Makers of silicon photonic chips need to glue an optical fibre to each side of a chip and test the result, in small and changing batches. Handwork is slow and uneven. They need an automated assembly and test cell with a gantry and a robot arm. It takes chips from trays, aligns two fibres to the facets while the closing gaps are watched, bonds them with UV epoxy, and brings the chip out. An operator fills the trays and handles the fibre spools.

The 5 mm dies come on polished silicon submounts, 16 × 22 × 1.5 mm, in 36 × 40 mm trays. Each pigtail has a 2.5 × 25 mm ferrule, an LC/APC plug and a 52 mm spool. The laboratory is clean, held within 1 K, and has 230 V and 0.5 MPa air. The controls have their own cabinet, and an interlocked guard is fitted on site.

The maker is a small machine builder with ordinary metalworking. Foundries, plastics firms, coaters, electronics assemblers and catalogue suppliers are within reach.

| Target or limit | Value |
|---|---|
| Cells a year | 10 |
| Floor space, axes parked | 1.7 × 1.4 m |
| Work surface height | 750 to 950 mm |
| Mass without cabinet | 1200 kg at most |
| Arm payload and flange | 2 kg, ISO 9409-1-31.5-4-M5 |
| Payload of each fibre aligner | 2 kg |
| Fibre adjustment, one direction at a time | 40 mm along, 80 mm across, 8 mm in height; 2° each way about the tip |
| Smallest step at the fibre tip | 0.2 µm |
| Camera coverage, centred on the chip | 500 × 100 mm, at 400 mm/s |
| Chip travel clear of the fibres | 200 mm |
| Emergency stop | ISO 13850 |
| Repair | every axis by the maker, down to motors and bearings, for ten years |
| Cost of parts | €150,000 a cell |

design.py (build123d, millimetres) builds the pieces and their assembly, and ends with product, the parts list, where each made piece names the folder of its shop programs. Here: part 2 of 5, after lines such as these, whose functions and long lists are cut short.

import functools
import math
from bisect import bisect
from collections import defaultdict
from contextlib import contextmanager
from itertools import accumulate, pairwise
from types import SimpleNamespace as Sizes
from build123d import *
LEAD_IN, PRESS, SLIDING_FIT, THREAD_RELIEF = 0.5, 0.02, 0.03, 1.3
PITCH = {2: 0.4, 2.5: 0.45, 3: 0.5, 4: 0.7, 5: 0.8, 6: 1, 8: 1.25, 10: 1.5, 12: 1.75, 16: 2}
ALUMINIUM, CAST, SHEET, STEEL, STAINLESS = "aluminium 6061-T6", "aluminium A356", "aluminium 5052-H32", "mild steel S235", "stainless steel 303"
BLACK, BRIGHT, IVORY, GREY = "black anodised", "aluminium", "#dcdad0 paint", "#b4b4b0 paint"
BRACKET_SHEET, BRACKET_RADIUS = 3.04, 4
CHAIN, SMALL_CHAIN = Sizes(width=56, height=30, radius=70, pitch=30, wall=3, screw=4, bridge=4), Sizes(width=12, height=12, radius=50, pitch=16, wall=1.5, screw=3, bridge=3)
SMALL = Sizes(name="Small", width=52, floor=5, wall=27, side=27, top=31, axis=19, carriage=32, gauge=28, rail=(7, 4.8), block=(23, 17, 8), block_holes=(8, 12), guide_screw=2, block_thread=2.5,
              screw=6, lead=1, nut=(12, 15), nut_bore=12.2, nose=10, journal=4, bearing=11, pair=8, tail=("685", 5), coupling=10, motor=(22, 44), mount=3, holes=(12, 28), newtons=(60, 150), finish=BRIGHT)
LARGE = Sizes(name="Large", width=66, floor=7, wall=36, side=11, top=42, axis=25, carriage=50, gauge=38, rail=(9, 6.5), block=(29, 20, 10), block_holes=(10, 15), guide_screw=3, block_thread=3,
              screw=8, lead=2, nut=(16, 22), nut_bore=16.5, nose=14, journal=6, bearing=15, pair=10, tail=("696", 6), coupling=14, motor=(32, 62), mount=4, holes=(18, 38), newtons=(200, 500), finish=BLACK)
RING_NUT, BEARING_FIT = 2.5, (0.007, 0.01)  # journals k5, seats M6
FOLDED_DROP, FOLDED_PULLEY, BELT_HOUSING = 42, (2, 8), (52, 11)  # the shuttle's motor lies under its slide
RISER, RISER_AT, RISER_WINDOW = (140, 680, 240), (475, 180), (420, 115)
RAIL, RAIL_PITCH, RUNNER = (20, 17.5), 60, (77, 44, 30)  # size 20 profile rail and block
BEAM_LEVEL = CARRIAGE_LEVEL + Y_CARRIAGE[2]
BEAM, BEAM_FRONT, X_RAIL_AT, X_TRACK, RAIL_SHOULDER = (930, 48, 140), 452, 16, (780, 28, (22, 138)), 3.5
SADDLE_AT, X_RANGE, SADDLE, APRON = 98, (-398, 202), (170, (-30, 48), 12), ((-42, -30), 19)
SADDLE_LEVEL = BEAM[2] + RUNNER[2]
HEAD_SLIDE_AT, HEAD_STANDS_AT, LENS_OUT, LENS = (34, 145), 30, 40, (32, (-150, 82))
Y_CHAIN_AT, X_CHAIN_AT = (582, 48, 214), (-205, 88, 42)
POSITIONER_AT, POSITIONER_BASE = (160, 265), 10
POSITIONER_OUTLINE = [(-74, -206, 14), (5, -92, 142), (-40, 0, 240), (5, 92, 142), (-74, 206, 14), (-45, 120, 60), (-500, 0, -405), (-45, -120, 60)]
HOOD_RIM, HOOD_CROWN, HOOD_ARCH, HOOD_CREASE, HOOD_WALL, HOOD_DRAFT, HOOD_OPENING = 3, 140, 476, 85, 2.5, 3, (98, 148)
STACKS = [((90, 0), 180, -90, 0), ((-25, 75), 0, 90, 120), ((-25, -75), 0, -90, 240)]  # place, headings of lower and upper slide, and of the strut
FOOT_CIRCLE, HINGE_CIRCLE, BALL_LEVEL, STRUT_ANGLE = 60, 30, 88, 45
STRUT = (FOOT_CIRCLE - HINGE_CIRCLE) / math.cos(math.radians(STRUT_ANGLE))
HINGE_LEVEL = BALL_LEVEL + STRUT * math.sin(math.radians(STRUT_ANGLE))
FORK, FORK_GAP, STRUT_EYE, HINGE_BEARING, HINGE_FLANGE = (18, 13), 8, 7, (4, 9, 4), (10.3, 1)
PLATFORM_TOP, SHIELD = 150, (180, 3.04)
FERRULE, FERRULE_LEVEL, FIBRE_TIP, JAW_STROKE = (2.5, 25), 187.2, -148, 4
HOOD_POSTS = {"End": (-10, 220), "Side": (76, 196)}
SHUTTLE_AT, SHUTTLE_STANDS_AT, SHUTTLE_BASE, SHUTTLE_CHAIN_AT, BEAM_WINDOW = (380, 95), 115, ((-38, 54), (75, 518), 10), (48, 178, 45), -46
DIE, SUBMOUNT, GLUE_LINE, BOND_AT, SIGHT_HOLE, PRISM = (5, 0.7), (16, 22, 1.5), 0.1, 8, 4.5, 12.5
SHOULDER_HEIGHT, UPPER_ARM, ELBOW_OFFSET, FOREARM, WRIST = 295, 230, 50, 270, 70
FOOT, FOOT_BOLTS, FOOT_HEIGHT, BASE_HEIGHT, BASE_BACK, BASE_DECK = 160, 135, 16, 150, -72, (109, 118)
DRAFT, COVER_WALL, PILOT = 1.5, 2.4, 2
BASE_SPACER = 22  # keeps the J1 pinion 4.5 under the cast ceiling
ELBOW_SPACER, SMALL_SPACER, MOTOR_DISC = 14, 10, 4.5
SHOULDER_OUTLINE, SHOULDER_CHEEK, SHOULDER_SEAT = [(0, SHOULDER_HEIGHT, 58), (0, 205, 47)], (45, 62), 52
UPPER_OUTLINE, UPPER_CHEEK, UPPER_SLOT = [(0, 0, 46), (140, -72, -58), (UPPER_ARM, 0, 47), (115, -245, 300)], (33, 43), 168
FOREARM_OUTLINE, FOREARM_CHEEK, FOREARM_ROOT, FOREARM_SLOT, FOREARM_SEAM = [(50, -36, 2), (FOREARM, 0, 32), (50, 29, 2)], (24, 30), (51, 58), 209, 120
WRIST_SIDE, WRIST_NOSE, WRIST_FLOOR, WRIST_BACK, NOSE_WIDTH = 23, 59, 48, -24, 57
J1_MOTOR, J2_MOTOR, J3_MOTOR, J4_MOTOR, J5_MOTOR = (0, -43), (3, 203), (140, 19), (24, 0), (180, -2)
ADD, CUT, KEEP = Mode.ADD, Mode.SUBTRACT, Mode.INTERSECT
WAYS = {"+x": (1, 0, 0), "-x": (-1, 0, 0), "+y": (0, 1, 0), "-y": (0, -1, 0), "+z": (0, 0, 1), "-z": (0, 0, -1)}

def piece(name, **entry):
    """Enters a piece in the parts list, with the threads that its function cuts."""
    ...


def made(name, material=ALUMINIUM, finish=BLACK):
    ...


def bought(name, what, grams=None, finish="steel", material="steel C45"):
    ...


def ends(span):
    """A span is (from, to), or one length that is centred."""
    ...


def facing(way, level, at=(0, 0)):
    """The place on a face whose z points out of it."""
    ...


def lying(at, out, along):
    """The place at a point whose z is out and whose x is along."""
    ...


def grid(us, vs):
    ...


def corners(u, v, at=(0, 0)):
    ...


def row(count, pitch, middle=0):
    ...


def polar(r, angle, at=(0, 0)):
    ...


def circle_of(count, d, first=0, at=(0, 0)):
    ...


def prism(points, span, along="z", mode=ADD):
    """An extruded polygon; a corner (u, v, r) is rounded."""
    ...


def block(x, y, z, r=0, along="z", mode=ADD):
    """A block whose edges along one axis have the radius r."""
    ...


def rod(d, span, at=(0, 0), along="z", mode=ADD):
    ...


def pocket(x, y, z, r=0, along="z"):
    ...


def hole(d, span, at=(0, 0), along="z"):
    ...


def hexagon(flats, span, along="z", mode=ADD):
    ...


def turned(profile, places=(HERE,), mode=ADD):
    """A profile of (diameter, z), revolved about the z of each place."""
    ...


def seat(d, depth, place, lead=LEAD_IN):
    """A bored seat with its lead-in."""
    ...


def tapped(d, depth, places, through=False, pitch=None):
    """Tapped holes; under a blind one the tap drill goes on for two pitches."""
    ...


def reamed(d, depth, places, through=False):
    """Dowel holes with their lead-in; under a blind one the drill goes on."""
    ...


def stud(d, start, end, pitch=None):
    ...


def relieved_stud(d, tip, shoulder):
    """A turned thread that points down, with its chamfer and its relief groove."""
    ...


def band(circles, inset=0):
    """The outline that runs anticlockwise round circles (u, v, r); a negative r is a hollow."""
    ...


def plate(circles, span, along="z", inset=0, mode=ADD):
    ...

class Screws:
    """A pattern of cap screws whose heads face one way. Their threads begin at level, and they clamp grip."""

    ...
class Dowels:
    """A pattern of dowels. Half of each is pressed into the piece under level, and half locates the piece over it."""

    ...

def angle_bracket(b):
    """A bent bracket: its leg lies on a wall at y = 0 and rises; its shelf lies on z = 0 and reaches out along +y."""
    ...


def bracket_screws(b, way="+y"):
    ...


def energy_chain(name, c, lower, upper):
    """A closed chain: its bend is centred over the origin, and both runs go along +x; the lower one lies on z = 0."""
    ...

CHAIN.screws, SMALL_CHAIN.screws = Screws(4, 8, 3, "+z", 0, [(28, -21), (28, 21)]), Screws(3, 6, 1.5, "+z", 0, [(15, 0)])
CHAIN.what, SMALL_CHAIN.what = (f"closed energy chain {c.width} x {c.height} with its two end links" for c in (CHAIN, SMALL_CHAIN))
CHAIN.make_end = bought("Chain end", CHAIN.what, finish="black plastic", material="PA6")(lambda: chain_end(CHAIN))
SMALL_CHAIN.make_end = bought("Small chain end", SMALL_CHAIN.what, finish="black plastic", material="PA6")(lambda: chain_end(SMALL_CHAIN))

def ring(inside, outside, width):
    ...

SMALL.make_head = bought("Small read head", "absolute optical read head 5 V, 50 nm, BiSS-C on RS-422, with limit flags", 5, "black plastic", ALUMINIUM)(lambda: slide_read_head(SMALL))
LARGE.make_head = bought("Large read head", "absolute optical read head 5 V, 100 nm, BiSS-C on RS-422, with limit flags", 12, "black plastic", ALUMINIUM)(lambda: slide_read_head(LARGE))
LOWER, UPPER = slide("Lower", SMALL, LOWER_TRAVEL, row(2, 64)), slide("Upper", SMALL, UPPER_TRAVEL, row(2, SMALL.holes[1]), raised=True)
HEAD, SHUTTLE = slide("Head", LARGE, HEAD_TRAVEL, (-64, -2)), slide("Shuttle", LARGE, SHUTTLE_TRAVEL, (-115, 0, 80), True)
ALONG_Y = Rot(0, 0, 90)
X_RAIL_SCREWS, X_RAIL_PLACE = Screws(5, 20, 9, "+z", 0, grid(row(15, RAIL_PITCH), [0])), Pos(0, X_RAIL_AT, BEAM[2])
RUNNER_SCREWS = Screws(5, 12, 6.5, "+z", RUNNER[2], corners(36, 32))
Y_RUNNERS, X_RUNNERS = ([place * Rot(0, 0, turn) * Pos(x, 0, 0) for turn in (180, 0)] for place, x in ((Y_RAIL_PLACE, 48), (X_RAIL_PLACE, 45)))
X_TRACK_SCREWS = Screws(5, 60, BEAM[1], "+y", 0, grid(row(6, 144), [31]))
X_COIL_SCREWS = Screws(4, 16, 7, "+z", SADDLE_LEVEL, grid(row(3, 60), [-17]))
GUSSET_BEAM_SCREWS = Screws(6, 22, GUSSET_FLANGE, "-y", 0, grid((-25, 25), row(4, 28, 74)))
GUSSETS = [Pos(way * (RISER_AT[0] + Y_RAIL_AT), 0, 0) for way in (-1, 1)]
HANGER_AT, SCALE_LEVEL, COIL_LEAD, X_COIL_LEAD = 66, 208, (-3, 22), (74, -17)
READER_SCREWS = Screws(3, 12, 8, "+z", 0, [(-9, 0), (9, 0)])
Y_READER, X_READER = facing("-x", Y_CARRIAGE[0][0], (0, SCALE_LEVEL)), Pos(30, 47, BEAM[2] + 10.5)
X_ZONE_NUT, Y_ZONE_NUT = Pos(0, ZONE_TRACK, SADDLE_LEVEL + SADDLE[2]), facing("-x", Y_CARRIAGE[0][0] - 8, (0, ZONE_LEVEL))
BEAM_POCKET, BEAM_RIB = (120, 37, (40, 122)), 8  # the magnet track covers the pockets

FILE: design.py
@made("Beam")
def make_beam():
    length, depth, heights = BEAM_POCKET
    with BuildPart() as beam:
        block(BEAM[0], (0, BEAM[1]), (0, BEAM[2]))
        block(BEAM[0], (0, X_RAIL_AT - RAIL[0] / 2), (BEAM[2], BEAM[2] + RAIL_SHOULDER))
        for x in row(6, length + BEAM_RIB):
            pocket(tuple(row(2, length, x)), (0, depth), heights, 12, "y")
        X_RAIL_SCREWS.at(X_RAIL_PLACE).tap()
        GUSSET_BEAM_SCREWS.at(*GUSSETS).tap()
        X_TRACK_SCREWS.clear(d=6.2)  # coarse, for a row that is 720 long
        for b, way in ((X_TROUGH, "+y"), (CHAIN_ARM, "-y"), (PLUG_BRACKET, "-y")):
            bracket_screws(b, way).at(b.place).tap()
    return beam.part


# Bent brackets; the first lies on the right riser, the others on the beam's back
Y_CHAIN, X_CHAIN = energy_chain("Y", CHAIN, 160, 390), energy_chain("X", CHAIN, 160, 250)
Y_TROUGH = Sizes(shelf=(-365, 90), leg=(-335, 90), reach=68, rise=34, bolts=grid((-310, -120, 70), [22]), holes=[(4, grid([56], (16, 58)), True)],
                 place=Plane((RISER[0] / 2, 0, Y_CHAIN_AT[2]), (0, 1, 0), (0, 0, -1)).location)
X_TROUGH = Sizes(shelf=(-410, 370), leg=(-410, 370), reach=72, rise=32, bolts=grid(row(4, 230, -8), [22]), holes=[(4, grid([-17], (19, 61)), True)],
                 place=Pos(0, BEAM[1], X_CHAIN_AT[2] - BRACKET_SHEET))
CHAIN_ARM = Sizes(shelf=(545, 614), leg=(385, 614), reach=70, rise=48, bolts=grid((400, 450), [41]), holes=[(4, grid((561, 603), [37.04]), True)],
                  place=Pos(0, BEAM[1] + BRACKET_SHEET, Y_CHAIN_AT[2] + 2 * CHAIN.radius - BEAM_LEVEL) * Rot(180, 0, 0))
PLUG_BRACKET = Sizes(shelf=(-545, -470), leg=(-545, -400), reach=44, rise=30, bolts=grid((-450, -415), [22]), holes=[(12.2, grid((-527, -502), [26]), False)],
                     place=Pos(0, BEAM[1] + BRACKET_SHEET, 118) * Rot(180, 0, 0))
make_y_trough = made("Y trough", SHEET)(lambda: angle_bracket(Y_TROUGH))
make_x_trough = made("X trough", SHEET)(lambda: angle_bracket(X_TROUGH))
make_chain_arm = made("Chain arm", "structural steel S355", "black paint")(lambda: angle_bracket(CHAIN_ARM))
make_plug_bracket = made("Plug bracket", "structural steel S355", "black paint")(lambda: angle_bracket(PLUG_BRACKET))


def bulkhead_coupler():
    with BuildPart() as coupler:
        hexagon(16, (0, 4))
        turned([(0, 4), (14, 4), (14, 16), (11, 17), (9, 26), (0, 26)])
        stud(12, 0, -10, 1)
        turned([(0, -10), (10.5, -10), (10.5, -22), (8, -28), (0, -28)])
    return coupler.part


def thin_nut(d, flats):
    with BuildPart() as nut:
        hexagon(flats, (0, 3))
        tapped(d, 3, [Pos(0, 0, 3)], True, 1)
    return nut.part


# IEC 61076-2-101 and -111: neither plug goes into the other's coupler
make_signal_coupler = bought("Signal coupler", "M12 A-coded bulkhead coupler, 12 poles, with both cable plugs", 45, "nickel", "brass C360")(bulkhead_coupler)
make_power_coupler = bought("Power coupler", "M12 S-coded bulkhead coupler, 3 poles and PE, 12 A, with both cable plugs", 45, "nickel", "brass C360")(bulkhead_coupler)
make_coupler_nut = bought("Coupler nut", "lock nut M12 x 1", finish="nickel", material="brass C360")(lambda: thin_nut(12, 16))
make_switch_nut = bought("Switch nut", "lock nut M8 x 1", finish="nickel", material="brass C360")(lambda: thin_nut(8, 13))

APRON_SCREWS = Screws(5, 16, 6.5, "-y", APRON[0][1], grid((-75, -30, 30, 75), [SADDLE_LEVEL + 6]))
HEAD_SLIDE = Plane((HEAD_SLIDE_AT[0], APRON[0][0], HEAD_SLIDE_AT[1]), (0, 0, 1), (0, -1, 0)).location


@made("Saddle")
def make_saddle():
    top = SADDLE_LEVEL + SADDLE[2]
    with BuildPart() as saddle:
        prism([(-85, -30), (85, -30), (85, 56, 3), (0, 56, 9), (0, 118, 3), (-60, 118, 3), (-60, 56, 9), (-85, 56, 3)], (SADDLE_LEVEL, top))
        block(tuple(row(2, 36, X_READER.position.X)), (40, 54), (X_READER.position.Z, SADDLE_LEVEL), 3)
        RUNNER_SCREWS.at(*X_RUNNERS).clear(5.5)
        X_COIL_SCREWS.clear(5)
        READER_SCREWS.at(X_READER).clear(30)
        hole(9, (SADDLE_LEVEL, top), X_COIL_LEAD)
        tapped(8, SADDLE[2], [X_ZONE_NUT], True, 1)
        APRON_SCREWS.tap()
        CHAIN.screws.at(Pos(-SADDLE_AT, 0, 0) * Pos(*X_CHAIN_AT) * X_CHAIN.moving).tap()
    return saddle.part


@made("Apron")
def make_apron():
    with BuildPart() as apron:
        block(SADDLE[0], APRON[0], (APRON[1], SADDLE_LEVEL + SADDLE[2]), 3, "y")
        APRON_SCREWS.clear(5.5)
        HEAD.foot_screws.at(HEAD_SLIDE).tap(12)
        HEAD.dowels.at(HEAD_SLIDE).press()
        tapped(6, 12, [facing("-y", APRON[0][0], point) for point in grid((-60, -20), row(3, 38, 96))], True)
    return apron.part


# ---------------------------------------------------------------- Head: on the Z carriage x points up, y to the left and z toward the front

HEAD_PLATE_SCREWS = Screws(4, 12, 5, "+z", 0, corners(*LARGE.holes))
CLAMP_SCREWS, PINCH_SCREW = Screws(4, 12, 5.5, "-z", 10, [(0, -12), (0, 12)]), Screws(4, 18, 10.8, "+y", -1.8, [(0, LENS_OUT + 27)])
LENS_CLAMPS = [Pos(x, 0, 0) for x in (-70, 45)]
HEIGHT_SENSOR, DISPENSER, CURING_LAMP = Pos(-128, 36, 10), Pos(-20, -38, 10), Pos(-40, 42, 10)
LAMP_BARREL, LAMP_AXIS = (-99, 45), (14, 6)
VALVE_BODY, VALVE_HEAD, CARTRIDGE, CARTRIDGE_AT = (80, 28, 40), (22, 66), (20, -36, -6), (-47, 38)
NEEDLE, NEEDLE_AT = -190, (8, 8)  # it stands behind the lens, and its tip 60 under it
LENS_PORT, SPOT_LIGHT = facing("+x", 14, (0, -95)), (12, 28)
HEAD_UNIT_SCREWS = Screws(3, 10, 6, "-z", 0, [(-8, 0), (8, 0)])


@made("Head plate")
def make_head_plate():
    with BuildPart() as part:
        prism([(-145, -47, 4), (25, -47, 4), (25, -36, 5), (165, -36, 4), (165, 52, 4), (-145, 52, 4)], (0, 10))
        HEAD_PLATE_SCREWS.clear(5)
        CLAMP_SCREWS.at(*LENS_CLAMPS).clear(4.5)
        HEAD_UNIT_SCREWS.at(HEIGHT_SENSOR, DISPENSER, CURING_LAMP).clear(4)
    return part.part


@made("Lens clamp")
def make_lens_clamp():
    with BuildPart() as clamp:
        prism([(-21, 10), (21, 10), (21, LENS_OUT + 13, 6), (9, LENS_OUT + 19, 5), (9, LENS_OUT + 33, 1), (-9, LENS_OUT + 33, 1), (-9, LENS_OUT + 19, 5), (-21, LENS_OUT + 13, 6)], 12, "x")
        seat(LENS[0], 12, facing("+x", 6, (0, LENS_OUT)))
        pocket(12, 3.6, (LENS_OUT, LENS_OUT + 33))
        CLAMP_SCREWS.tap()
        PINCH_SCREW.clear()
        PINCH_SCREW.tap(7.2)
    return clamp.part


@bought("Lens", "telecentric zoom lens, C-mount, 86 mm working distance, with beam splitter and port for coaxial light", 480, "black paint", ALUMINIUM)
def make_lens():
    d, (low, high) = LENS
    with BuildPart() as lens:
        turned([(0, low + 2), (20, low + 2), (20, low), (26, low), (30, low + 10), (30, low + 30), (27, low + 31), (27, low + 36), (d - 0.02, low + 38), (d - 0.02, -30), (29, -29), (29, -24),
                (d - 0.02, -23), (d - 0.02, 8), (29, 9), (29, 14), (d - 0.02, 15), (d - 0.02, high - 16), (28, high - 14), (28, high), (0, high)])
        stud(25.4, high, high + 4, 0.794)  # C-mount
        hole(SPOT_LIGHT[0] + 1, (LENS_PORT.position.X, d), (0, LENS_PORT.position.Z), "x")
        tapped(8, 5, [LENS_PORT], pitch=0.5)
    return lens.part


@bought("Coaxial light", "white LED spot light 1 W for a lens's coaxial port, M8 x 0.5", 15, "black paint", ALUMINIUM)
def make_coaxial_light():
    with BuildPart() as light:
        rod(SPOT_LIGHT[0], (0, SPOT_LIGHT[1]))
        stud(8, 0, -4, 0.5)
    return light.part


@bought("Head camera", "9 megapixel GigE camera, C-mount, powered over Ethernet", 150, "#b4201c paint", ALUMINIUM)
def make_head_camera():
    with BuildPart() as camera:
        block(44, 30, (0, 48), 3)
        block(16, 15, (48, 52), 1)
        tapped(25.4, 6, [facing("-z", 0)], True, 0.794)  # C-mount
    return camera.part


@bought("Height sensor", "laser triangulation sensor 24 V, 85 mm stand-off, 40 mm range", 60, "#e8e6dc paint", ALUMINIUM)
def make_height_sensor():
    with BuildPart() as sensor:
        block(32, 24, (0, 34), 2, "y")
        pocket((-16, -15), 10, (6, 28))
        HEAD_UNIT_SCREWS.tap()
    return sensor.part


@bought("Dispenser", "pneumatic epoxy dispensing valve with feed arm, tip extension and 50 mm needle", 190, "#9a947e paint", ALUMINIUM)
def make_dispenser():
    (length, width, depth), (d, top), (_, low, _) = VALVE_BODY, VALVE_HEAD, CARTRIDGE
    with BuildPart() as valve:
        block(length, width, (0, depth), 2, "x")
        pocket((22, 23), width, (0, depth))
        block((22, 23), width - 2, (1, depth - 1), 1, "x")
        turned([(0, length / 2), (d, length / 2), (d, top - 9), (d - 6, top - 6), (8, top - 6), (8, top), (0, top)], [facing("+x", 0, (0, depth - 14))])
        turned([(0, NEEDLE), (1.2, NEEDLE), (1.2, NEEDLE + 50), (4, NEEDLE + 54), (4, -length / 2), (0, -length / 2)], [facing("+x", 0, NEEDLE_AT)])
        block((low - 6, low), (CARTRIDGE_AT[0] - 7, 0), tuple(row(2, 14, CARTRIDGE_AT[1])), 6, "x")
        tapped(8, 6, [facing("+x", low, CARTRIDGE_AT)], True, 1)
        HEAD_UNIT_SCREWS.tap()
    return valve.part


@bought("Cartridge", "steel cartridge for 3 ml of epoxy, M8 x 1, with air nipple", 35, "stainless steel", STAINLESS)
def make_cartridge():
    d, low, high = CARTRIDGE
    with BuildPart() as barrel:
        turned([(0, low), (12, low), (d, low + 4), (d, high - 7), (d + 3, high - 7), (d + 3, high - 1), (d + 1, high), (0, high)])
        stud(8, low, low - 5, 1)
        rod(7, (-d / 2 - 7, 0), (0, high - 12), "x")
    return barrel.part


@bought("Curing lamp", "UV LED pen 365 nm, 3 W, with a lens for 100 mm", 45, "#8c8a84 paint", ALUMINIUM)
def make_curing_lamp():
    with BuildPart() as lamp:
        block(26, (-6, LAMP_AXIS[0]), (0, 10), 2)
        rod(9, LAMP_BARREL, LAMP_AXIS, "x")
        HEAD_UNIT_SCREWS.tap()
    return lamp.part


# ---------------------------------------------------------------- Positioners

STACK_TOP = POSITIONER_BASE + 2 * SMALL.top
POSITIONER_SCREWS = Screws(6, 16, 4, "+z", 0, grid((-75, 50), (-160, 160)))
FOOT_BLOCK_SCREWS = Screws(3, 10, 4, "+z", STACK_TOP, corners(*SMALL.holes[::-1]))
FOOT_BLOCK_DOWELS, PLATFORM_DOWELS = UPPER.dowels.at(Pos(0, 0, STACK_TOP)), Dowels(3, 14, "+z", PLATFORM_TOP, [(0, -9), (0, 9)])
PLATFORM_SCREWS = Screws(4, 20, 12, "+z", PLATFORM_TOP, corners(24, 14))
SOCKET_BLOCKS = [Pos(*polar(126, way * 38, (5, way * 92)), POSITIONER_BASE) * Rot(0, 0, way * 38) for way in (1, -1)]
SOCKET_BLOCK_SCREWS, SOCKET_MOUTHS = Screws(3, 10, 5, "-z", 0, [(0, -8.5), (0, 8.5)]), [facing("+x", 3.5, (y, 15)) for y in row(3, 17)]
POST_SCREW, HOOD_SCREW = Screws(4, 12, 5, "-z", POSITIONER_BASE, [(0, 0)]), Screws(3, 6, HOOD_WALL, "+z", 0, [(0, 0)])
FORCE_SENSOR, SENSOR_GUARD = ((-96, -38), 18, (185, 199)), (-76, 3.04)
FINGER_SCREWS = Screws(3, 20, 14, "+z", FORCE_SENSOR[2][0], grid((-91, -83), [0]))
SENSOR_SCREWS = Screws(3, 25, 14 + SENSOR_GUARD[1], "+z", FORCE_SENSOR[2][0], grid((-54, -44), [0]))
FINGER_NOSE, JAW_LUG = (FIBRE_TIP + FERRULE[1] - 12, FIBRE_TIP + FERRULE[1]), (10, 16)
JAW = Pos(sum(FINGER_NOSE) / 2, 0, FERRULE_LEVEL) * Rot(-45, 0, 0)  # z runs from the ferrule's axis up through the clamp cylinder
JAW_PORT = JAW * facing("+x", 8, (0, 27))
SPOOL_AT, SPOOL_PEG, TOOL_BRACKET = (68, 180), (5, 16), 26
ARCH, ARCH_WINDOW = [(119, 176), (48, 203), (-30, 191.5)], [(-22, 162, 5), (38, 162, 5), (38, 192, 5), (10, 190), (-22, 183, 5)]
ADAPTER_AT, ADAPTER_BODY, ADAPTER_BOOT = (SPOOL_AT[0] - 15, SPOOL_AT[1]), (11, 8, TOOL_BRACKET), (14, 5.2)
ADAPTER_SCREWS = Screws(2, 6, 2, "+z", 0, grid([0], row(2, 14)))


def ball_place(heading):
    """The middle of a ball joint, with z along its strut."""
    return Rot(0, 0, heading) * Pos(FOOT_CIRCLE, 0, BALL_LEVEL) * Rot(0, STRUT_ANGLE - 90, 0)


def post_places(x, y):
    return [Pos(x, y, 0), Pos(x, -y, 0) * Rot(0, 0, 180)]


def post_top(y):
    """Where the inside of the cover lies on a post."""
    slope = math.asin(y / (HOOD_ARCH - HOOD_WALL))
    return Pos(0, 0, HOOD_CROWN - HOOD_ARCH + (HOOD_ARCH - HOOD_WALL) * math.cos(slope)) * Rot(-math.degrees(slope), 0, 0)


@made("Positioner base", finish=BRIGHT)
def make_positioner_base():
    with BuildPart() as base:
        plate(POSITIONER_OUTLINE, (0, POSITIONER_BASE), inset=4)
        POSITIONER_SCREWS.clear(6)
        LOWER.foot_screws.at(*(Pos(*at, POSITIONER_BASE) for at, *_ in STACKS)).tap()
        LOWER.dowels.at(*(Pos(*at, POSITIONER_BASE) for at, *_ in STACKS)).press()
        SOCKET_BLOCK_SCREWS.at(*SOCKET_BLOCKS).clear(5)
        POST_SCREW.at(*(place for at in HOOD_POSTS.values() for place in post_places(*at))).clear(5)
    return base.part


@made("Socket block", finish=BRIGHT)
def make_socket_block():
    with BuildPart() as part:
        block(7, 52, (0, 27))
        tapped(8, 7, SOCKET_MOUTHS, True)
        SOCKET_BLOCK_SCREWS.tap()
    return part.part


POST_BAR = 9.525


def hood_post(y):
    with BuildPart() as post:
        block(POST_BAR, POST_BAR, (POSITIONER_BASE, HOOD_CROWN))
        split(bisect_by=Plane(post_top(y)).offset(-0.03), keep=Keep.BOTTOM)
        POST_SCREW.tap()
        tapped(3, 5.3, [post_top(y)])
    return post.part


make_end_post = made("End post", finish=BRIGHT)(lambda: hood_post(HOOD_POSTS["End"][1]))
make_side_post = made("Side post", finish=BRIGHT)(lambda: hood_post(HOOD_POSTS["Side"][1]))


def foot_block(k):
    """The block on a stack's carriage, with a slanted face for the ball joint."""
    at, _, _, heading = STACKS[k]
    face = Pos(-at[0], -at[1], 0) * ball_place(heading) * Pos(0, 0, -6)
    with BuildPart() as foot:
        block(*[((-32, 22.5), 32), (45, (-27, 16)), (45, (-16, 27))][k], (STACK_TOP, STACK_TOP + 17), 3)
        split(bisect_by=Plane(face), keep=Keep.BOTTOM)
        tapped(5, 6.3, [face])
        FOOT_BLOCK_SCREWS.clear(13)
        FOOT_BLOCK_DOWELS.slip()
    return foot.part


make_middle_foot = made("Middle foot", finish=BRIGHT)(lambda: foot_block(0))
make_left_foot = made("Left foot", finish=BRIGHT)(lambda: foot_block(1))
make_right_foot = made("Right foot", finish=BRIGHT)(lambda: foot_block(2))
BALL_JOINT = "preloaded precision ball joint, 8 mm hardened ball"


@bought("Ball socket", BALL_JOINT)
def make_ball_socket():
    with BuildPart() as socket:
        rod(13, (-3, 1.8))
        hexagon(12, (-6, -3))
        stud(5, -6, -11)
        Sphere(4.03, mode=CUT)
    return socket.part


@bought("Ball stud", BALL_JOINT)
def make_ball_stud():
    with BuildPart() as ball:
        Sphere(4)
        rod(3.4, (0, 7))
        rod(5.5, (7, 8))
        stud(3, 8, 13)
    return ball.part


STRUT_OUTSIDE = [(6, 8), (11, 32), (11, round(STRUT) + 4), (9, round(STRUT) + 5)]


@made("Strut", STAINLESS, "stainless steel")
def make_strut():
    with BuildPart() as strut:
        turned([(0, STRUT_OUTSIDE[0][1]), *STRUT_OUTSIDE, (0, STRUT_OUTSIDE[-1][1])])
        for way in (1, -1):
            pocket(12, (way * STRUT_EYE / 2, way * 6), (28, 50))
        seat(HINGE_BEARING[0] - PRESS, STRUT_EYE, facing("-y", -STRUT_EYE / 2, (0, STRUT)))
        tapped(3, 6, [facing("-z", 8)])
    return strut.part


# A hinge has no play: its pin is pressed into the strut, and turns in two flanged ball bearings that stand back to back in the fork.
# The nut squeezes a soft wave washer to its working height, which preloads them with about 30 N, and is set with thread locker;
# the second inner ring is bonded to the pin under that load
HINGE_RINGS = "flanged ball bearing F684ZZ, 4 x 9 x 4, class P4"
HINGE_HALF = FORK[0] / 2 + HINGE_FLANGE[1]
HINGE_SPACER = HINGE_HALF - HINGE_BEARING[2] - STRUT_EYE / 2
PIN_SEATS = [(HINGE_BEARING[0] - PRESS, -HINGE_HALF - 1.5, -FORK_GAP / 2), (HINGE_BEARING[0] + BEARING_FIT[0], -FORK_GAP / 2, HINGE_HALF)]
PIN_THREAD, PIN_HEAD, PIN_LEAD_IN, WAVE_WASHER = (3, -HINGE_HALF - 6.5, PIN_SEATS[0][1]), (5.5, HINGE_HALF, HINGE_HALF + 2), 0.25, 0.5


@made("Hinge pin", STAINLESS, "stainless steel")
def make_hinge_pin():
    with BuildPart() as pin:
        for d, *span in (*PIN_SEATS, PIN_HEAD):
            rod(d, tuple(span))
        chamfer(pin.edges().sort_by(Axis.Z)[0], PIN_LEAD_IN)
        relieved_stud(*PIN_THREAD)
    return pin.part


@bought("Hinge bearing outer ring", HINGE_RINGS, material="bearing steel 100Cr6")
def make_hinge_outer_ring():
    with BuildPart() as outer:
        rod(HINGE_BEARING[1], (0, HINGE_BEARING[2]))
        rod(HINGE_FLANGE[0], (HINGE_BEARING[2] - HINGE_FLANGE[1], HINGE_BEARING[2]))
        hole(5.9, (0, HINGE_BEARING[2]))
    return outer.part


@piece("Hinge nut", bought="ISO4032 M3", finish="stainless steel")
def make_hinge_nut():
    with BuildPart() as nut:
        hexagon(5.5, (0, 2.4))
        hole(3, (0, 2.4))
    return nut.part


make_hinge_inner_ring = bought("Hinge bearing inner ring", HINGE_RINGS, material="bearing steel 100Cr6")(lambda: ring(HINGE_BEARING[0], 5.8, HINGE_BEARING[2]))
make_hinge_spacer = bought("Hinge spacer", "ground spacer ring 5.5 x 4.1 x 2.5")(lambda: ring(4.1, 5.5, HINGE_SPACER))
PRELOAD_WASHER = "wave spring washer for bearing preload 5.5 x 3.2 x 0.3, one wave, 0.6 high when free, 30 N at 0.5"
make_wave_washer = bought("Wave washer", PRELOAD_WASHER)(lambda: ring(3.2, 5.5, WAVE_WASHER))


@made("Platform", finish=BRIGHT)
def make_platform():
    low, high = row(2, FORK[1], HINGE_LEVEL)
    with BuildPart() as fork:
        block((0, HINGE_CIRCLE + FORK[1] / 2), FORK[0], (low, high), 1)
        pocket((19, 45), FORK_GAP, (low, high), 3.4)
        seat(HINGE_BEARING[1] - PRESS / 2, FORK[0], facing("+y", FORK[0] / 2, (HINGE_CIRCLE, HINGE_LEVEL)), 0.3)
    with BuildPart() as platform:
        add([Rot(0, 0, heading) * fork.part for *_, heading in STACKS])
        rod(36, (low, high))
        fillet([edge for edge in platform.edges().filter_by(Axis.Z) if abs(math.hypot(edge.center().X, edge.center().Y) - 18) < 0.01], 5)
        rod(34.5, (high, PLATFORM_TOP))
        hole(10, (low, PLATFORM_TOP))
        PLATFORM_SCREWS.tap()
        PLATFORM_DOWELS.press()
    return platform.part


@functools.cache
def hood_body(wall=0, rim=HOOD_RIM):
    """The cover's outside, or with its wall the room under it."""
    axis_level = HOOD_CROWN - HOOD_ARCH
    with BuildPart() as body:
        with BuildSketch(Plane.XZ) as section:
            with BuildLine():
                crease, nose = (HOOD_CREASE, HOOD_CROWN - wall), (210, 70 - 1.3 * wall)
                Polyline(nose, (210, axis_level), (-120, axis_level), (-120, HOOD_CROWN - wall), crease)
                ThreePointArc(crease, (150, 113 - 1.15 * wall), nose)
            make_face()
            fillet(section.vertices().sort_by_distance((*crease, 0))[0], 40 - wall)
        revolve(section.sketch.rotate(Axis((0, 0, axis_level), (1, 0, 0)), -45), Axis((0, 0, axis_level), (1, 0, 0)), 90)
        extrude(Pos(0, 0, rim) * Face(band(POSITIONER_OUTLINE, wall + (rim - HOOD_RIM) * math.tan(math.radians(HOOD_DRAFT)))), HOOD_CROWN + 2 - rim, taper=HOOD_DRAFT, mode=KEEP)
        fillet([edge for edge in body.edges() if edge.bounding_box().min.Z > 50 and not all(face.bounding_box().min.Z > 50 for face in body.faces() if edge in face.edges())], 6 - wall)
    return body.part

@made("Positioner cover", "ABS", "#c3c9c2 paint")
def make_positioner_cover():
    with BuildPart() as hood:
        add(hood_body())
        add(hood_body(HOOD_WALL, 0), mode=CUT)
        pocket(*HOOD_OPENING, (100, 150), 24)
        turned([(0, 0), (15, 0), (15, 20), (0, 20)], [place * mouth for place in SOCKET_BLOCKS for mouth in SOCKET_MOUTHS], CUT)
        turned([(0, -1), (4, -1), (4, 4), (0, 4)], [place * post_top(at[1]) for at in HOOD_POSTS.values() for place in post_places(*at)], CUT)
    return hood.part


@made("Shield", SHEET)
def make_shield():
    with BuildPart() as shield:
        rod(SHIELD[0], (PLATFORM_TOP, PLATFORM_TOP + SHIELD[1]))
        PLATFORM_SCREWS.clear()
        hole(4.5, (PLATFORM_TOP, PLATFORM_TOP + SHIELD[1]), [tuple(mouth.position)[:2] for mouth in PLATFORM_DOWELS.mouths])
    return shield.part


@made("Tool bracket")
def make_tool_bracket():
    """An arch over its foot. It is the same from both sides, so one piece serves both positioners."""
    low, (x, z), nose = PLATFORM_TOP + SHIELD[1], ADAPTER_AT, FORCE_SENSOR[2][0]
    with BuildPart() as bracket:
        with BuildSketch(Plane.XZ) as side:
            with BuildLine():
                ThreePointArc(*ARCH)
                Polyline(ARCH[2], step := (ARCH[2][0] - 4, nose), (-60, nose), (-60, 172), (-38, 168), (-28, low), (96, low), (ARCH[0][0], 164), ARCH[0])
            make_face()
            fillet([side.vertices().sort_by_distance((*at, 0))[0] for at in (ARCH[0], (-38, 168))], 8.5)
            fillet(side.vertices().sort_by_distance((*step, 0))[0], 5)
        extrude(side.sketch, TOOL_BRACKET / 2, both=True)
        prism(ARCH_WINDOW, TOOL_BRACKET, "y", CUT)
        pocket(tuple(row(2, ADAPTER_BODY[0] + 0.2, x)), TOOL_BRACKET, tuple(row(2, ADAPTER_BODY[1] + 0.2, z)), 3.4, "y")
        PLATFORM_DOWELS.at(Pos(0, 0, SHIELD[1])).slip(ARCH_WINDOW[0][1] - low)
        PLATFORM_SCREWS.clear(45)
        SENSOR_SCREWS.tap()
        for way in ("+y", "-y"):
            Dowels(*SPOOL_PEG, way, WAYS[way][1] * TOOL_BRACKET / 2, [SPOOL_AT]).press()
            ADAPTER_SCREWS.at(facing(way, WAYS[way][1] * TOOL_BRACKET / 2, ADAPTER_AT)).tap()
    return bracket.part


@bought("Force sensor", "strain-gauge beam 50 N with amplifier, 24 V, 5 mN resolution", 28, BRIGHT, ALUMINIUM)
def make_force_sensor():
    """It carries the finger, and tells when the ferrule touches the submount."""
    span, width, (low, high) = FORCE_SENSOR
    with BuildPart() as beam:
        block(span, width, (low, high), 1.5)
        pocket((SENSOR_GUARD[0] - 2, -60), width, (high - 0.5, high))
        hole(9, width, grid((-72, -65), [(low + high) / 2]), "y")
        FINGER_SCREWS.clear()
        SENSOR_SCREWS.clear()
    return beam.part


@made("Sensor guard", SHEET, "#6e463c anodised")
def make_sensor_guard():
    """It lies over the gauges, with a gap."""
    (_, end), width, (_, top) = FORCE_SENSOR
    with BuildPart() as guard:
        block((SENSOR_GUARD[0], end), width, (top, top + SENSOR_GUARD[1]), 3)
        SENSOR_SCREWS.clear()
    return guard.part


@made("Gripper finger", STAINLESS, "stainless steel")
def make_gripper_finger():
    """The ferrule lies in a square vee that is open upward. With the jaw drawn back, the platform sinks away from a bonded fibre."""
    r, (tip, root) = FERRULE[0] / 2, FINGER_NOSE
    lug = [tuple((JAW * Pos(0, y, z)).position)[1:] for y, z in ((6, JAW_LUG[1]), (-6, JAW_LUG[1]), (-6, JAW_LUG[0]), (6, JAW_LUG[0]))]
    wide = lug[0][0]
    with BuildPart() as finger:
        prism([(-78, -9, 2), (-78, 9, 2), (-96, 9), (root, wide), (root, -5), (-96, -9, 2)], (178, 185))
        prism([(-5, 178), (wide, 178), *lug[:3], (*lug[3], 2), (lug[3][0], FERRULE_LEVEL - r, 2), (-r, FERRULE_LEVEL - r), (-r, FERRULE_LEVEL + r), (-5, FERRULE_LEVEL + r)], (tip, root), "x")
        FINGER_SCREWS.tap(7)
        tapped(8, JAW_LUG[1] - JAW_LUG[0], [JAW * Pos(0, 0, JAW_LUG[1])], True, 1)
    return finger.part


CLAMP_CYLINDER = "pneumatic pin cylinder, bore 4, stroke 5, spring return, M8 x 1 body, with acetal rod cap and swivel nipple"


@bought("Clamp cylinder", CLAMP_CYLINDER, 9, "nickel", "brass C360")
def make_clamp_cylinder():
    low, high = JAW_LUG
    with BuildPart() as barrel:
        stud(8, high, low, 1)
        hexagon(10, (high, high + 3))
        rod(7, (high, 30))
        rod(2, (0, 8), (0, 27), "x")
        hole(2.05, (low, 24))
    return barrel.part


@bought("Clamp jaw", CLAMP_CYLINDER, 1, "white plastic", "acetal (POM)")
def make_clamp_jaw():
    with BuildPart() as jaw:
        rod(4, (FERRULE[0] / 2, JAW_LUG[0] - JAW_STROKE))
        rod(2, (FERRULE[0] / 2, 19))
    return jaw.part


FIBRE = "lensed fibre pigtail with 2.5 mm ferrule and LC/APC plug, on its spool"


@bought("Ferrule", FIBRE, finish="white plastic", material="glass")
def make_ferrule():
    d, length = FERRULE
    with BuildPart() as ferrule:
        turned([(0, 0), (0.3, 0), (0.3, 1), (d, 3), (d, length), (0, length)], [facing("+x", FIBRE_TIP, (0, FERRULE_LEVEL))])
    return ferrule.part


@bought("Fibre spool", "fibre spool 52 mm, with the pigtail's LC plug clipped into its web", finish="#dfe3ee plastic", material="PS")
def make_fibre_spool():
    """It clings to a steel peg, with its plug in the adapter. Once its ferrule is bonded, it is pulled off and set over on the chip holder's peg by hand, and leaves with the chip."""
    with BuildPart() as spool:
        rod(52, (0, 8))
        hole(36, (0, 8))
        fillet(spool.edges().filter_by(GeomType.CIRCLE), 3)
        block(44, 8, (0, 3))
        block(tuple(row(2, 6.8, ADAPTER_AT[0] - SPOOL_AT[0])), 4.5, (-8, 0))
        rod(14, (0, 8))
        hole(10.1, (0, 8))
    return spool.part


@bought("Fibre adapter", "LC/APC simplex adapter with screw flange, and the patch cord's angled plug", finish="green plastic", material="PBT-GF30")
def make_fibre_adapter():
    """It lies through the bracket. Each pigtail is plugged in at the front; the patch cord at the back stays."""
    (width, height, length), (reach, level) = ADAPTER_BODY, ADAPTER_BOOT
    with BuildPart() as adapter:
        block(width, height, (0.5 - length, 0), 3.4)
        block(12, 19, (0, ADAPTER_SCREWS.grip), 2)
        block(7, 5, (0, level + 2.5), 1)
        rod(4, (0, reach), (0, level), "x")
        pocket(7, 4.7, (-length, 9 - length))
        ADAPTER_SCREWS.clear()
    return adapter.part


make_spool_magnet = bought("Spool magnet", "neodymium ring magnet 10 x 5.1 x 5", finish="nickel")(lambda: ring(SPOOL_PEG[0] + 0.1, 10, 5))


# ---------------------------------------------------------------- Shuttle

SHUTTLE_PLACE = Pos(0, *SHUTTLE_AT) * Rot(0, 0, -90)
SHUTTLE_BASE_SCREWS = Screws(6, 20, 10, "+z", 0, [(-26, 90), (26, 90), (-31, 505), (38, 505)])
PEDESTAL_SCREWS = Screws(6, 16, 4, "-z", 10, grid([0], (315, 400, 490)))
LEDGE, LEDGE_SCREWS = (12, (172, 340)), Screws(4, 12, 4, "-z", SHUTTLE_BASE[2], grid([SHUTTLE_CHAIN_AT[0]], (200, 300)))
FOLDED_MOTOR, BELT_HOUSING_SCREWS = Pos(0, -FOLDED_DROP, 0) * Rot(180, 0, 0), Screws(3, 12, 7, "+z", 0, grid(row(2, LARGE.motor[0] + 8), [0]))
HOLDER_SCREWS, CHUCK_SCREWS = Screws(4, 10, 3.5, "+z", 0, corners(*LARGE.holes)), Screws(3, 10, 4.5, "-z", 8, [(12, 0), (32, 0)])
SHUTTLE_CHAIN = energy_chain("Shuttle", SMALL_CHAIN, 137, 8)
DIE_TOP = round(FERRULE_LEVEL - SHUTTLE_AT[1] - LARGE.top, 2)  # level with the fibres
CHUCK_SEAT = round(DIE_TOP - FERRULE[0] / 2 - GLUE_LINE - SUBMOUNT[2], 2)
CHUCK_TOP, CHUCK_WIDTH, PRISM_LEVEL, GROOVE, GROOVES_AT = CHUCK_SEAT + 0.5, 28, 7.5, (3.4, 13, 0.5), row(2, 10.6)
CHUCK_ENDS, TARGET, TARGET_PLACE, DIE_SEAT, DIE_SEATS = (-14, 38), (10, 2), Pos(15, 0, CHUCK_TOP - 1), 8, [(28, -5), (28, 5)]
CHUCK_PORTS = [facing("-x", CHUCK_ENDS[0], (0, CHUCK_SEAT - 6)), *(facing("-y", -CHUCK_WIDTH / 2, (x, CHUCK_TOP - drop)) for (x, _), drop in zip(DIE_SEATS, (13, 23)))]
ELBOW_MOUTH, CHAIN_LUG = facing("+x", 11, (0, 8)), Pos(POSITIONER_AT[1] - SHUTTLE_CHAIN_AT[1] - SHUTTLE_CHAIN.moving.position.X, SHUTTLE_CHAIN_AT[0], 8) * Rot(0, 0, 180)
SPOOL_PEGS = Dowels(*SPOOL_PEG, "+z", 8, grid([-75], row(2, 54)))


@made("Shuttle base")
def make_shuttle_base():
    with BuildPart() as base:
        block(*SHUTTLE_BASE[:2], (0, SHUTTLE_BASE[2]), 4)
        SHUTTLE_BASE_SCREWS.clear()
        PEDESTAL_SCREWS.clear(6)
        LEDGE_SCREWS.clear(6)
    return base.part


@made("Chain ledge")
def make_chain_ledge():
    """The chain's lower run lies on it."""
    with BuildPart() as ledge:
        block(tuple(row(2, LEDGE[0], SHUTTLE_CHAIN_AT[0])), LEDGE[1], (SHUTTLE_BASE[2], SHUTTLE_CHAIN_AT[2]), 2)
        LEDGE_SCREWS.tap()
        SMALL_CHAIN.screws.at(Pos(*SHUTTLE_CHAIN_AT) * ALONG_Y * SHUTTLE_CHAIN.fixed).tap()
    return ledge.part


@made("Belt housing")
def make_belt_housing():
    """It carries the motor under the slide's front end, and shuts the belt in."""
    (width, depth), room = BELT_HOUSING, LARGE.bearing + 2.2
    with BuildPart() as housing:
        block(width, (-FOLDED_DROP - LARGE.motor[0] / 2, LARGE.wall - LARGE.axis), (0, depth), 4)
        pocket(room, (-FOLDED_DROP - room / 2, room / 2), (0, FOLDED_PULLEY[1] + 1), room / 2 - 0.1)
        LARGE.motor_screws.at(FOLDED_MOTOR).tap()
        BELT_HOUSING_SCREWS.slot(1.5, 90)
        for mouth in BELT_HOUSING_SCREWS.mouths:
            pocket(tuple(row(2, 7, mouth.position.X)), 8.5, (BELT_HOUSING_SCREWS.grip, depth), 3.4)
    return housing.part


@made("Shuttle pedestal")
def make_shuttle_pedestal():
    with BuildPart() as pedestal:
        block(36, (290, 510), (SHUTTLE_BASE[2], SHUTTLE_AT[1]))
        for y in (350, 445):
            pocket(36, (y - 30, y + 30), (28, 76), 10, "x")
        PEDESTAL_SCREWS.tap()
        SHUTTLE.foot_screws.at(SHUTTLE_PLACE).tap()
        SHUTTLE.dowels.at(SHUTTLE_PLACE).press()
    return pedestal.part


@made("Chip holder")
def make_chip_holder():
    with BuildPart() as holder:
        prism([(-25, -54, 4), (25, -54, 4), (25, -30, 5), (44, -30, 4), (44, 38, 5), (CHAIN_LUG.position.X, 38, 3), (CHAIN_LUG.position.X, 54, 3), (-25, 54, 4), (-25, 36, 5), (-85, 36, 8), (-85, -36, 8), (-25, -36, 5)], (0, 8))
        reamed(SPOOL_PEG[0] - PRESS, 8, SPOOL_PEGS.mouths, True)
        HOLDER_SCREWS.clear(4.5)
        CHUCK_SCREWS.clear(3.5)
        hole(PRISM - 1.5, (0, 8), (0, BEAM_WINDOW))
        pocket(PRISM + 0.1, (-60, 11), (PRISM_LEVEL, 8), 3.5)
        SMALL_CHAIN.screws.at(CHAIN_LUG).tap(8)
    return holder.part


@made("Vacuum chuck", finish=BRIGHT)
def make_vacuum_chuck():
    """The submount lies in a shallow channel, where two vacuum grooves hold it with 6.7 N. Facets and fibre tips are seen from below, through two holes.
    In front are two seats for reference dies, each with a vacuum line of its own."""
    back, port_level = CHUCK_ENDS[0], CHUCK_PORTS[0].position.Z
    with BuildPart() as chuck:
        block(CHUCK_ENDS, CHUCK_WIDTH, (8, CHUCK_TOP), 2)
        for (x, y), port in zip(DIE_SEATS, CHUCK_PORTS[1:]):
            pocket(tuple(row(2, DIE_SEAT, x)), tuple(row(2, DIE_SEAT, y)), (CHUCK_SEAT, CHUCK_TOP), 1.65)
            hole(2.5, (port.position.Z - 2, CHUCK_SEAT), (x, y))
            hole(2.5, (port.position.Y, y), (x, port.position.Z), "y")
        pocket(SUBMOUNT[0] + 0.2, CHUCK_WIDTH, (CHUCK_SEAT, CHUCK_TOP))
        for x in GROOVES_AT:
            pocket(tuple(row(2, GROOVE[0], x)), GROOVE[1], (CHUCK_SEAT - GROOVE[2], CHUCK_SEAT), 1.65)
        pocket(PRISM + 1, CHUCK_WIDTH, (8, PRISM_LEVEL + PRISM + 1))
        hole(SIGHT_HOLE, (8, CHUCK_TOP), grid([0], row(2, 8)))
        hole(TARGET[0] + 0.1, (TARGET_PLACE.position.Z, CHUCK_TOP), (TARGET_PLACE.position.X, 0))
        CHUCK_SCREWS.tap()
        tapped(5, 5.3, CHUCK_PORTS)
        hole(2, (back, GROOVES_AT[1]), (0, port_level), "x")
        hole(2.5, (port_level - 1.5, CHUCK_SEAT), grid(GROOVES_AT, [0]))
    return chuck.part


@bought("Elbow fitting", "swivelling push-in elbow M5 for 3 mm hose", finish="#c9b08a brass", material="brass C360")
def make_elbow_fitting():
    (reach, _, level), d = ELBOW_MOUTH.position, 7
    with BuildPart() as fitting:
        hexagon(8, (0, 3.5))
        rod(d + 0.6, (3.5, level + 4.5))
        rod(d, (0, reach), (0, level), "x")
        stud(5, 0, -4)
        hole(2, (-4, level + 1.5))
        hole(1.8, (0, reach), (0, level), "x")
    return fitting.part


@piece("Chip", bought="photonic die 5 x 5 on its polished silicon submount", material="glass", finish="#3b3f4a plastic", prop=True)
def make_chip():
    """The work. Each ferrule is bonded to the submount along 5.5 mm of its barrel, so its lensed tip stays dry and carries nothing"""
    with BuildPart() as chip:
        block(*SUBMOUNT[:2], (CHUCK_SEAT, CHUCK_SEAT + SUBMOUNT[2]))
        block(DIE[0] + 3, DIE[0] - 1, (CHUCK_SEAT, DIE_TOP - DIE[1]))
        block(DIE[0], DIE[0], (DIE_TOP - DIE[1], DIE_TOP))
    return chip.part


@bought("Prism", "right-angle prism 12.5 mm, fused silica, gold-coated hypotenuse", finish="clear", material="glass")
def make_prism():
    """Two make a periscope: one under the chuck, and one over the window above the infrared camera"""
    with BuildPart() as glass:
        prism([(-PRISM / 2, 0), (PRISM / 2, 0), (PRISM / 2, PRISM)], PRISM, "x")
    return glass.part


@bought("Calibration target", "camera calibration target, chrome on glass, 10 mm", finish="chrome", material="glass")
def make_calibration_target():
    """It lies on the chuck beside the die, where both cameras, the height sensor and the needle reach it"""
    with BuildPart() as target:
        rod(TARGET[0], (0, TARGET[1]))
    return target.part


# ---------------------------------------------------------------- Arm: bought drive parts

def shaft_with_flat(d, span, mode=ADD):
    low, high = ends(span)
    with BuildSketch(Plane.XY.offset(low)) as sketch:
        Circle(d / 2)
        with Locations((d - 0.5, 0)):
            Rectangle(d, d, mode=CUT)
    extrude(sketch.sketch, high - low, mode=mode)


HUB_SCREW = Sizes(hub=11, level=1.1)  # the J6 wave generator sits on its motor's shaft, and a set screw in its hub bears on the flat


def reducer(name, size, ratio, grams, flange, body, output, bolts, output_bolts, pin, shaft, pulley_at, sleeve=0, stands=False, case=(0, 0)):
    """A strain-wave unit. Its flange lies on z = 0, its output looks down and its input up; one that stands is screwed down from the output's side.
    case is the part of the housing behind the flange."""
    what = f"strain wave reducer unit size {size}, {ratio}:1, with crossed-roller bearing and lip seals" + ", hollow shaft" * bool(sleeve)
    (flange_d, thick), (body_d, length), (count, d, circle, screw), (out_count, out_d, out_circle, out_screw, grip) = flange, body, bolts, output_bolts
    points, forked = circle_of(count, circle, 180 / count), size > 11 and not sleeve  # a large link in a fork brings its dowel with it
    top, cup_d = thick + case[1], max(output, round(2.54 * size + 1))  # the size is the gear's pitch diameter in tenths of an inch
    r = Sizes(ratio=ratio, cup=cup_d, flange=flange_d, case=case[0], top=top, thick=thick, body=body_d, length=length, output=output, shaft=shaft, pulley_at=pulley_at,
              screws=Screws(d, screw, thick, "-z", thick, points) if stands else Screws(d, screw, thick - d, "+z", 0, points),
              output_screws=Screws(out_d, out_screw, grip, "-z", -length, circle_of(out_count, out_circle, 180 / out_count), strong=True),
              output_dowel=Dowels(*pin[:2], "-z", -length, [(pin[2], 0)]), sleeve=sleeve, forked=forked,
              disc_screws=None if pulley_at else Screws(2, 8, MOTOR_DISC, "+z", top, circle_of(4, (case[0] + cup_d) / 2, 45)))
    hub = min(-0.5, -length + out_screw - grip + 4 * PITCH[out_d] + 0.5)

    @bought(f"{name} circular spline", what, round(0.6 * grams))
    def make_housing():
        with BuildPart() as housing:
            turned([(0, PILOT + 1 - length), (body_d - 1.03, PILOT + 1 - length), (body_d - 0.03, PILOT + 1.5 - length), (body_d - 0.03, 0), (flange_d, 0), (flange_d, thick), (0, thick)])
            if top > thick:
                rod(case[0] - 0.03, (thick, top))
            hole(cup_d + 0.2, (-length, top - 1.5 if pulley_at else top))
            hole(shaft + 0.1, (0, top)) if pulley_at else r.disc_screws.tap()
            r.screws.clear(0 if stands else d)
        return housing.part

    @bought(f"{name} flexspline", what)
    def make_output():
        with BuildPart() as cup:
            turned([(0, -length), (output - 1.03, -length), (output - 0.03, 0.5 - length), (output - 0.03, hub), (0, hub)])
            rod(cup_d - 0.03, (PILOT + 1 - length, top - 1.6))
            hole(cup_d - 3, (hub, top))
            if sleeve:
                rod(sleeve + 2, (-length, pulley_at[1] + 2))
                hole(sleeve, (-length, pulley_at[1] + 2))
            r.output_screws.tap()
            r.output_dowel.turned_over().slip() if forked else r.output_dowel.press()
        return cup.part

    @bought(f"{name} wave generator", what)
    def make_input():
        with BuildPart() as plug:
            rod(cup_d - 3.2, (max(hub + 0.1, top - size), top - 1.6))
            if pulley_at:
                shaft_with_flat(shaft, (top - 3, pulley_at[1]))
            else:
                rod(HUB_SCREW.hub, (top - 2, top + HUB_SCREW.level + 1.3))
                shaft_with_flat(shaft + SLIDING_FIT, (hub, top + HUB_SCREW.level + 1.3), CUT)
                tapped(2, (HUB_SCREW.hub - shaft + 1) / 2, [facing("+x", HUB_SCREW.hub / 2, (0, top + HUB_SCREW.level))], True)
            if sleeve:
                hole(sleeve + 2.6, (hub, pulley_at[1]))
        return plug.part

    @bought(f"{name} liner", f"PTFE sleeve bush {sleeve} x {sleeve - 1}, flared", None, "white plastic", "PTFE")
    def make_liner():
        """The loom twists in it, greased, clear of the steel's edges."""
        low, high = -length - output_bolts[4] - 1, pulley_at[1] + 2
        with BuildPart() as liner:
            turned([(sleeve, low), (sleeve, high), (sleeve + 2, high + 1.5), (sleeve + 1, high + 1.8), (sleeve - 1, high + 0.2), (sleeve - 1, low + 1), (sleeve - 0.4, low)])
        return liner.part

    r.make_housing, r.make_output, r.make_input, r.make_liner = make_housing, make_output, make_input, make_liner
    return r


def servo(name, what, grams, size, length, shaft, pilot, screws, span, socket=None):
    """A short AC servo as arm makers build them in: frameless stack, brake and kit encoder in one case. Its flange lies on z = 0 and its shaft points up.
    Power, with the brake, and signals have a latched socket each."""
    socket = socket or facing("-z", -length)
    m = Sizes(size=size, length=length, shaft=shaft[0], pilot=pilot, screws=screws, span=span, pairs=3 if "brake" in what else 2,
              power=socket * Pos(-5, 0, 0) * Rot(0, 0, 90), signal=socket * Pos(5.5, 0, 0) * Rot(0, 0, 90))

    @bought(f"{name} stator", what, round(0.85 * grams), "black paint")
    def make_stator():
        with BuildPart() as case:
            block(size, size, (14 - length, 0), 5) if size > 30 else rod(size, (14 - length, 0))
            turned([(0, -length), (size - 5, -length), (size - 2, 1.5 - length), (size - 2, 14 - length), (0, 14 - length)])
            rod(pilot - 0.05, (0, 1.5))
            hole(shaft[0] + 0.1, (-12, 2))
            hole(size / 2, (18 - length, -12))
            add([m.power * Box(1.3 + 3 * m.pairs, 7.3, 12, mode=Mode.PRIVATE), m.signal * Box(9.2, 4.6, 6, mode=Mode.PRIVATE)], mode=CUT)
            screws.tap()
        return case.part

    @bought(f"{name} rotor", what)
    def make_rotor():
        with BuildPart() as rotor:
            rod(size / 2 - 0.6, (18.1 - length, -12.1))
            shaft_with_flat(shaft[0], (-13, shaft[1]))
        return rotor.part

    m.make_stator, m.make_rotor = make_stator, make_rotor
    return m


def pulley_diameter(teeth, pitch):
    return teeth * pitch / math.pi - pitch / 4


@functools.cache
def set_screw(d, length):
    @piece(f"Set screw M{d}x{length}", bought=f"ISO4026 M{d}x{length}", finish="blackened steel")
    def make_set_screw():
        with BuildPart() as screw:
            turned([(0, -length), (0.76 * d, -length), (d, 0.12 * d - length), (d, 0), (0, 0)])
            hexagon({2: 0.9, 3: 1.5}[d], (-0.4 * length, 0), mode=CUT)
        return screw.part
    return make_set_screw


@functools.cache
def pulley(teeth, pitch, bore, width, flanged):
    """It slides on a flatted shaft, and a set screw under the teeth bears on the flat."""
    d, flat = pulley_diameter(teeth, pitch), bore / 2 - 0.5
    screw = 3 if pitch > 2 else 2

    @piece(f"{'Pulley' if flanged else 'Plain pulley'} {teeth}T bore {bore}", material=ALUMINIUM, finish=BRIGHT,
           bought=f"timing pulley {pitch}GT, {teeth} teeth, D-bore {bore}, {'two' if flanged else 'no'} flanges, tapped M{screw}")
    def make_pulley():
        with BuildPart() as wheel:
            rod(d, (0, width))
            hole(0.6 * pitch, (0, width), circle_of(teeth, d - 0.2))
            if flanged:
                rod(d + 2.5, (0, 0.8))
                rod(d + 2.5, (width - 0.8, width))
            shaft_with_flat(bore + SLIDING_FIT, (0, width), CUT)
            tapped(screw, d / 2 - flat, [facing("+x", d / 2, (0, width / 2))], True)
        return wheel.part

    make_pulley.make_screw, make_pulley.screw_place = set_screw(screw, screw + 1), facing("+x", flat + screw + 1, (0, width / 2))
    return make_pulley


def belt_stage(name, gear, motor, teeth, pitch, distance):
    width = gear.pulley_at[1] - gear.pulley_at[0]
    wheels = [(0, 0, pulley_diameter(teeth[0], pitch) / 2), (distance, 0, pulley_diameter(teeth[1], pitch) / 2)]
    count = round(band(wheels, -pitch / 8).length / pitch)

    @piece(f"{name} belt", bought=f"timing belt {pitch}GT, {count} teeth, {width - 2:g} wide", material="rubber", finish="black rubber")
    def make_belt():
        with BuildPart() as belt:
            plate(wheels, (1, width - 1), inset=-0.4 * pitch)
            plate(wheels, (1, width - 1), mode=CUT)
        return belt.part

    gear.make_belt, gear.make_wheel, gear.make_pinion = make_belt, pulley(teeth[0], pitch, gear.shaft, width, False), pulley(teeth[1], pitch, motor.shaft, width, True)
    gear.motor, gear.width = motor, width


# Each output is doweled and held by class 12.9 screws (M3 3.1, M4 5.5, M5 9 kN). At a friction of 0.15 they pass 216, 216, 105, 36, 19 and 18 N m.
J1 = reducer("J1", 20, 100, 1100, (93, 9), (72, 26), 56, (6, 5, 82, 16), (8, 5, 40, 16, 8), (4, 10, 20), 30, (24.5, 35.5), 21, True)
J2 = reducer("J2", 20, 100, 980, (93, 9), (72, 37), 56, (6, 5, 82, 12), (8, 5, 40, 16, 8), (4, 10, 20), 12, (9.5, 20.5))
J3 = reducer("J3", 17, 100, 680, (79, 7), (63, 24), 48, (6, 4, 71, 12), (8, 4, 32, 16, 8), (3, 8, 16), 8, (21.5, 32.5), case=(61, ELBOW_SPACER))
J4 = reducer("J4", 11, 50, 260, (56, 5), (42, 18), 34, (4, 3, 49, 12), (6, 3, 26, 12, 6), (3, 8, 13), 20, (13, 19), 15, True)
J5 = reducer("J5", 11, 80, 180, (54, 5.5), (40, 10), 26, (4, 3, 47, 8), (6, 3, 14, 8, 3), (2, 6, 9.5), 5, (16, 22), case=(39, SMALL_SPACER))
J6 = reducer("J6", 11, 50, 180, (51, 4), (38, 10), 24, (4, 3, 45, 10), (6, 3, 13, 8, 3), (2, 6, 8.5), 5, None, 0, True, (38, 11))
LARGE_FACE, SMALL_FACE = Screws(4, 8, 3, "+z", 0, circle_of(2, 46, 45)), Screws(2.5, 6, 3, "+z", 0, circle_of(2, 19, 90))
J1_SERVO = servo("Base servo", "built-in AC servo motor 200 V 100 W with absolute encoder", 540, 40, 72, (8, 18), 30, LARGE_FACE, 56, facing("+y", 19, (0, -65)))
BRAKE_SERVO = servo("Brake servo", "built-in AC servo motor 200 V 100 W with 24 V brake and absolute encoder", 740, 40, 100, (8, 19), 30, LARGE_FACE, 56)  # the brake adds 28
ROLL_SERVO = servo("Roll servo", "built-in AC servo motor 200 V 30 W with absolute encoder", 160, 26, 48, (5, 12), 13, SMALL_FACE, 40)
PITCH_SERVO = servo("Pitch servo", "built-in AC servo motor 200 V 30 W with 24 V brake and absolute encoder", 240, 26, 74, (5, 12), 13, SMALL_FACE, 40,
                    lying((-13, 0, -37), "-x", "+z"))  # the brake adds 26
FLANGE_SERVO = servo("Flange servo", "built-in AC servo motor 200 V 30 W with absolute encoder, short shaft", 160, 26, 48, (5, 11), 13, SMALL_FACE, 40, facing("-z", -48) * Rot(0, 0, 90))
# At the joints' top speeds the motors turn 5800, 5000, 5000, 5600, 6000 and 6000 times a minute.
belt_stage("J1", J1, J1_SERVO, (44, 38), 3, math.hypot(*J1_MOTOR))
belt_stage("J2", J2, BRAKE_SERVO, (48, 24), 3, math.dist(J2_MOTOR, (0, SHOULDER_HEIGHT)))
belt_stage("J3", J3, BRAKE_SERVO, (24, 24), 3, math.dist(J3_MOTOR, (UPPER_ARM, 0)))
belt_stage("J4", J4, ROLL_SERVO, (42, 28), 2, math.hypot(*J4_MOTOR))
belt_stage("J5", J5, PITCH_SERVO, (20, 20), 2, math.dist(J5_MOTOR, (FOREARM, 0)))
SHUTTLE_BELT = Sizes(shaft=LARGE.journal - 1, pulley_at=FOLDED_PULLEY)
belt_stage("Shuttle", SHUTTLE_BELT, SHUTTLE_BELT, (20, 20), 2, FOLDED_DROP)

# Where each reducer and motor lies in the link that carries it, and the screws of the motor plates
J1.place, J1.motor_place = facing("-z", BASE_DECK[1] + J1.thick), facing("+z", BASE_DECK[0] - BASE_SPACER - 3, J1_MOTOR)
J2.place, J2.motor_place = facing("+y", SHOULDER_SEAT, (0, SHOULDER_HEIGHT)), facing("+y", SHOULDER_SEAT, J2_MOTOR)
J3.place, J3.motor_place = facing("+y", UPPER_CHEEK[1], (UPPER_ARM, 0)), facing("+y", UPPER_CHEEK[1] + ELBOW_SPACER, J3_MOTOR)
J4.place, J4.motor_place = facing("+x", FOREARM_ROOT[0] - J4.thick), facing("-x", FOREARM_ROOT[1] + SMALL_SPACER + 3, J4_MOTOR)
J5.place, J5.motor_place = facing("+y", FOREARM_CHEEK[1], (FOREARM, 0)), facing("+y", FOREARM_CHEEK[1] + SMALL_SPACER, J5_MOTOR)
J6.place, J6.motor_place = facing("-x", WRIST_FLOOR + J6.thick), facing("+x", WRIST_FLOOR + J6.thick - J6.top - MOTOR_DISC)
J1.plate_screws = Screws(4, 35, BASE_SPACER + 3, "-z", BASE_DECK[0], grid((-28, 28), [J1_MOTOR[1]]))
J2.plate_screws = Screws(4, 10, 3, "+z", 0, circle_of(2, BRAKE_SERVO.span)).at(J2.motor_place)
J3.plate_screws = Screws(4, 25, ELBOW_SPACER + 3, "+z", -ELBOW_SPACER, circle_of(2, BRAKE_SERVO.span)).at(J3.motor_place)
J4.plate_screws = Screws(3, 18, SMALL_SPACER + 3, "+x", FOREARM_ROOT[1], [(8, 19), (8, -19)])
J5.plate_screws = Screws(3, 18, SMALL_SPACER + 3, "+z", -SMALL_SPACER, circle_of(2, PITCH_SERVO.span)).at(J5.motor_place)
J6.motor = FLANGE_SERVO


# ---------------------------------------------------------------- Arm: small made parts

def motor_plate(motor, d, angle):
    with BuildPart() as part:
        r = motor.size / 2 + 1
        plate([(motor.span / 2, 0, d + 2), (r - 6, r - 6, 6), (6 - r, r - 6, 6), (-motor.span / 2, 0, d + 2), (6 - r, 6 - r, 6), (r - 6, 6 - r, 6)], (0, 3))
        seat(motor.pilot, 3, facing("-z", 0))
        motor.screws.clear()
        Screws(d, 0, 3, "+z", 0, circle_of(2, motor.span)).slot(2, angle)
    return part.part


@made("Base motor plate", finish=BRIGHT)
def make_base_motor_plate():
    return motor_plate(BRAKE_SERVO, 4, 90)


@made("Elbow motor plate", finish=BRIGHT)
def make_elbow_motor_plate():
    return motor_plate(BRAKE_SERVO, 4, 0)


@made("Pitch motor plate", finish=BRIGHT)
def make_pitch_motor_plate():
    return motor_plate(PITCH_SERVO, 3, 0)
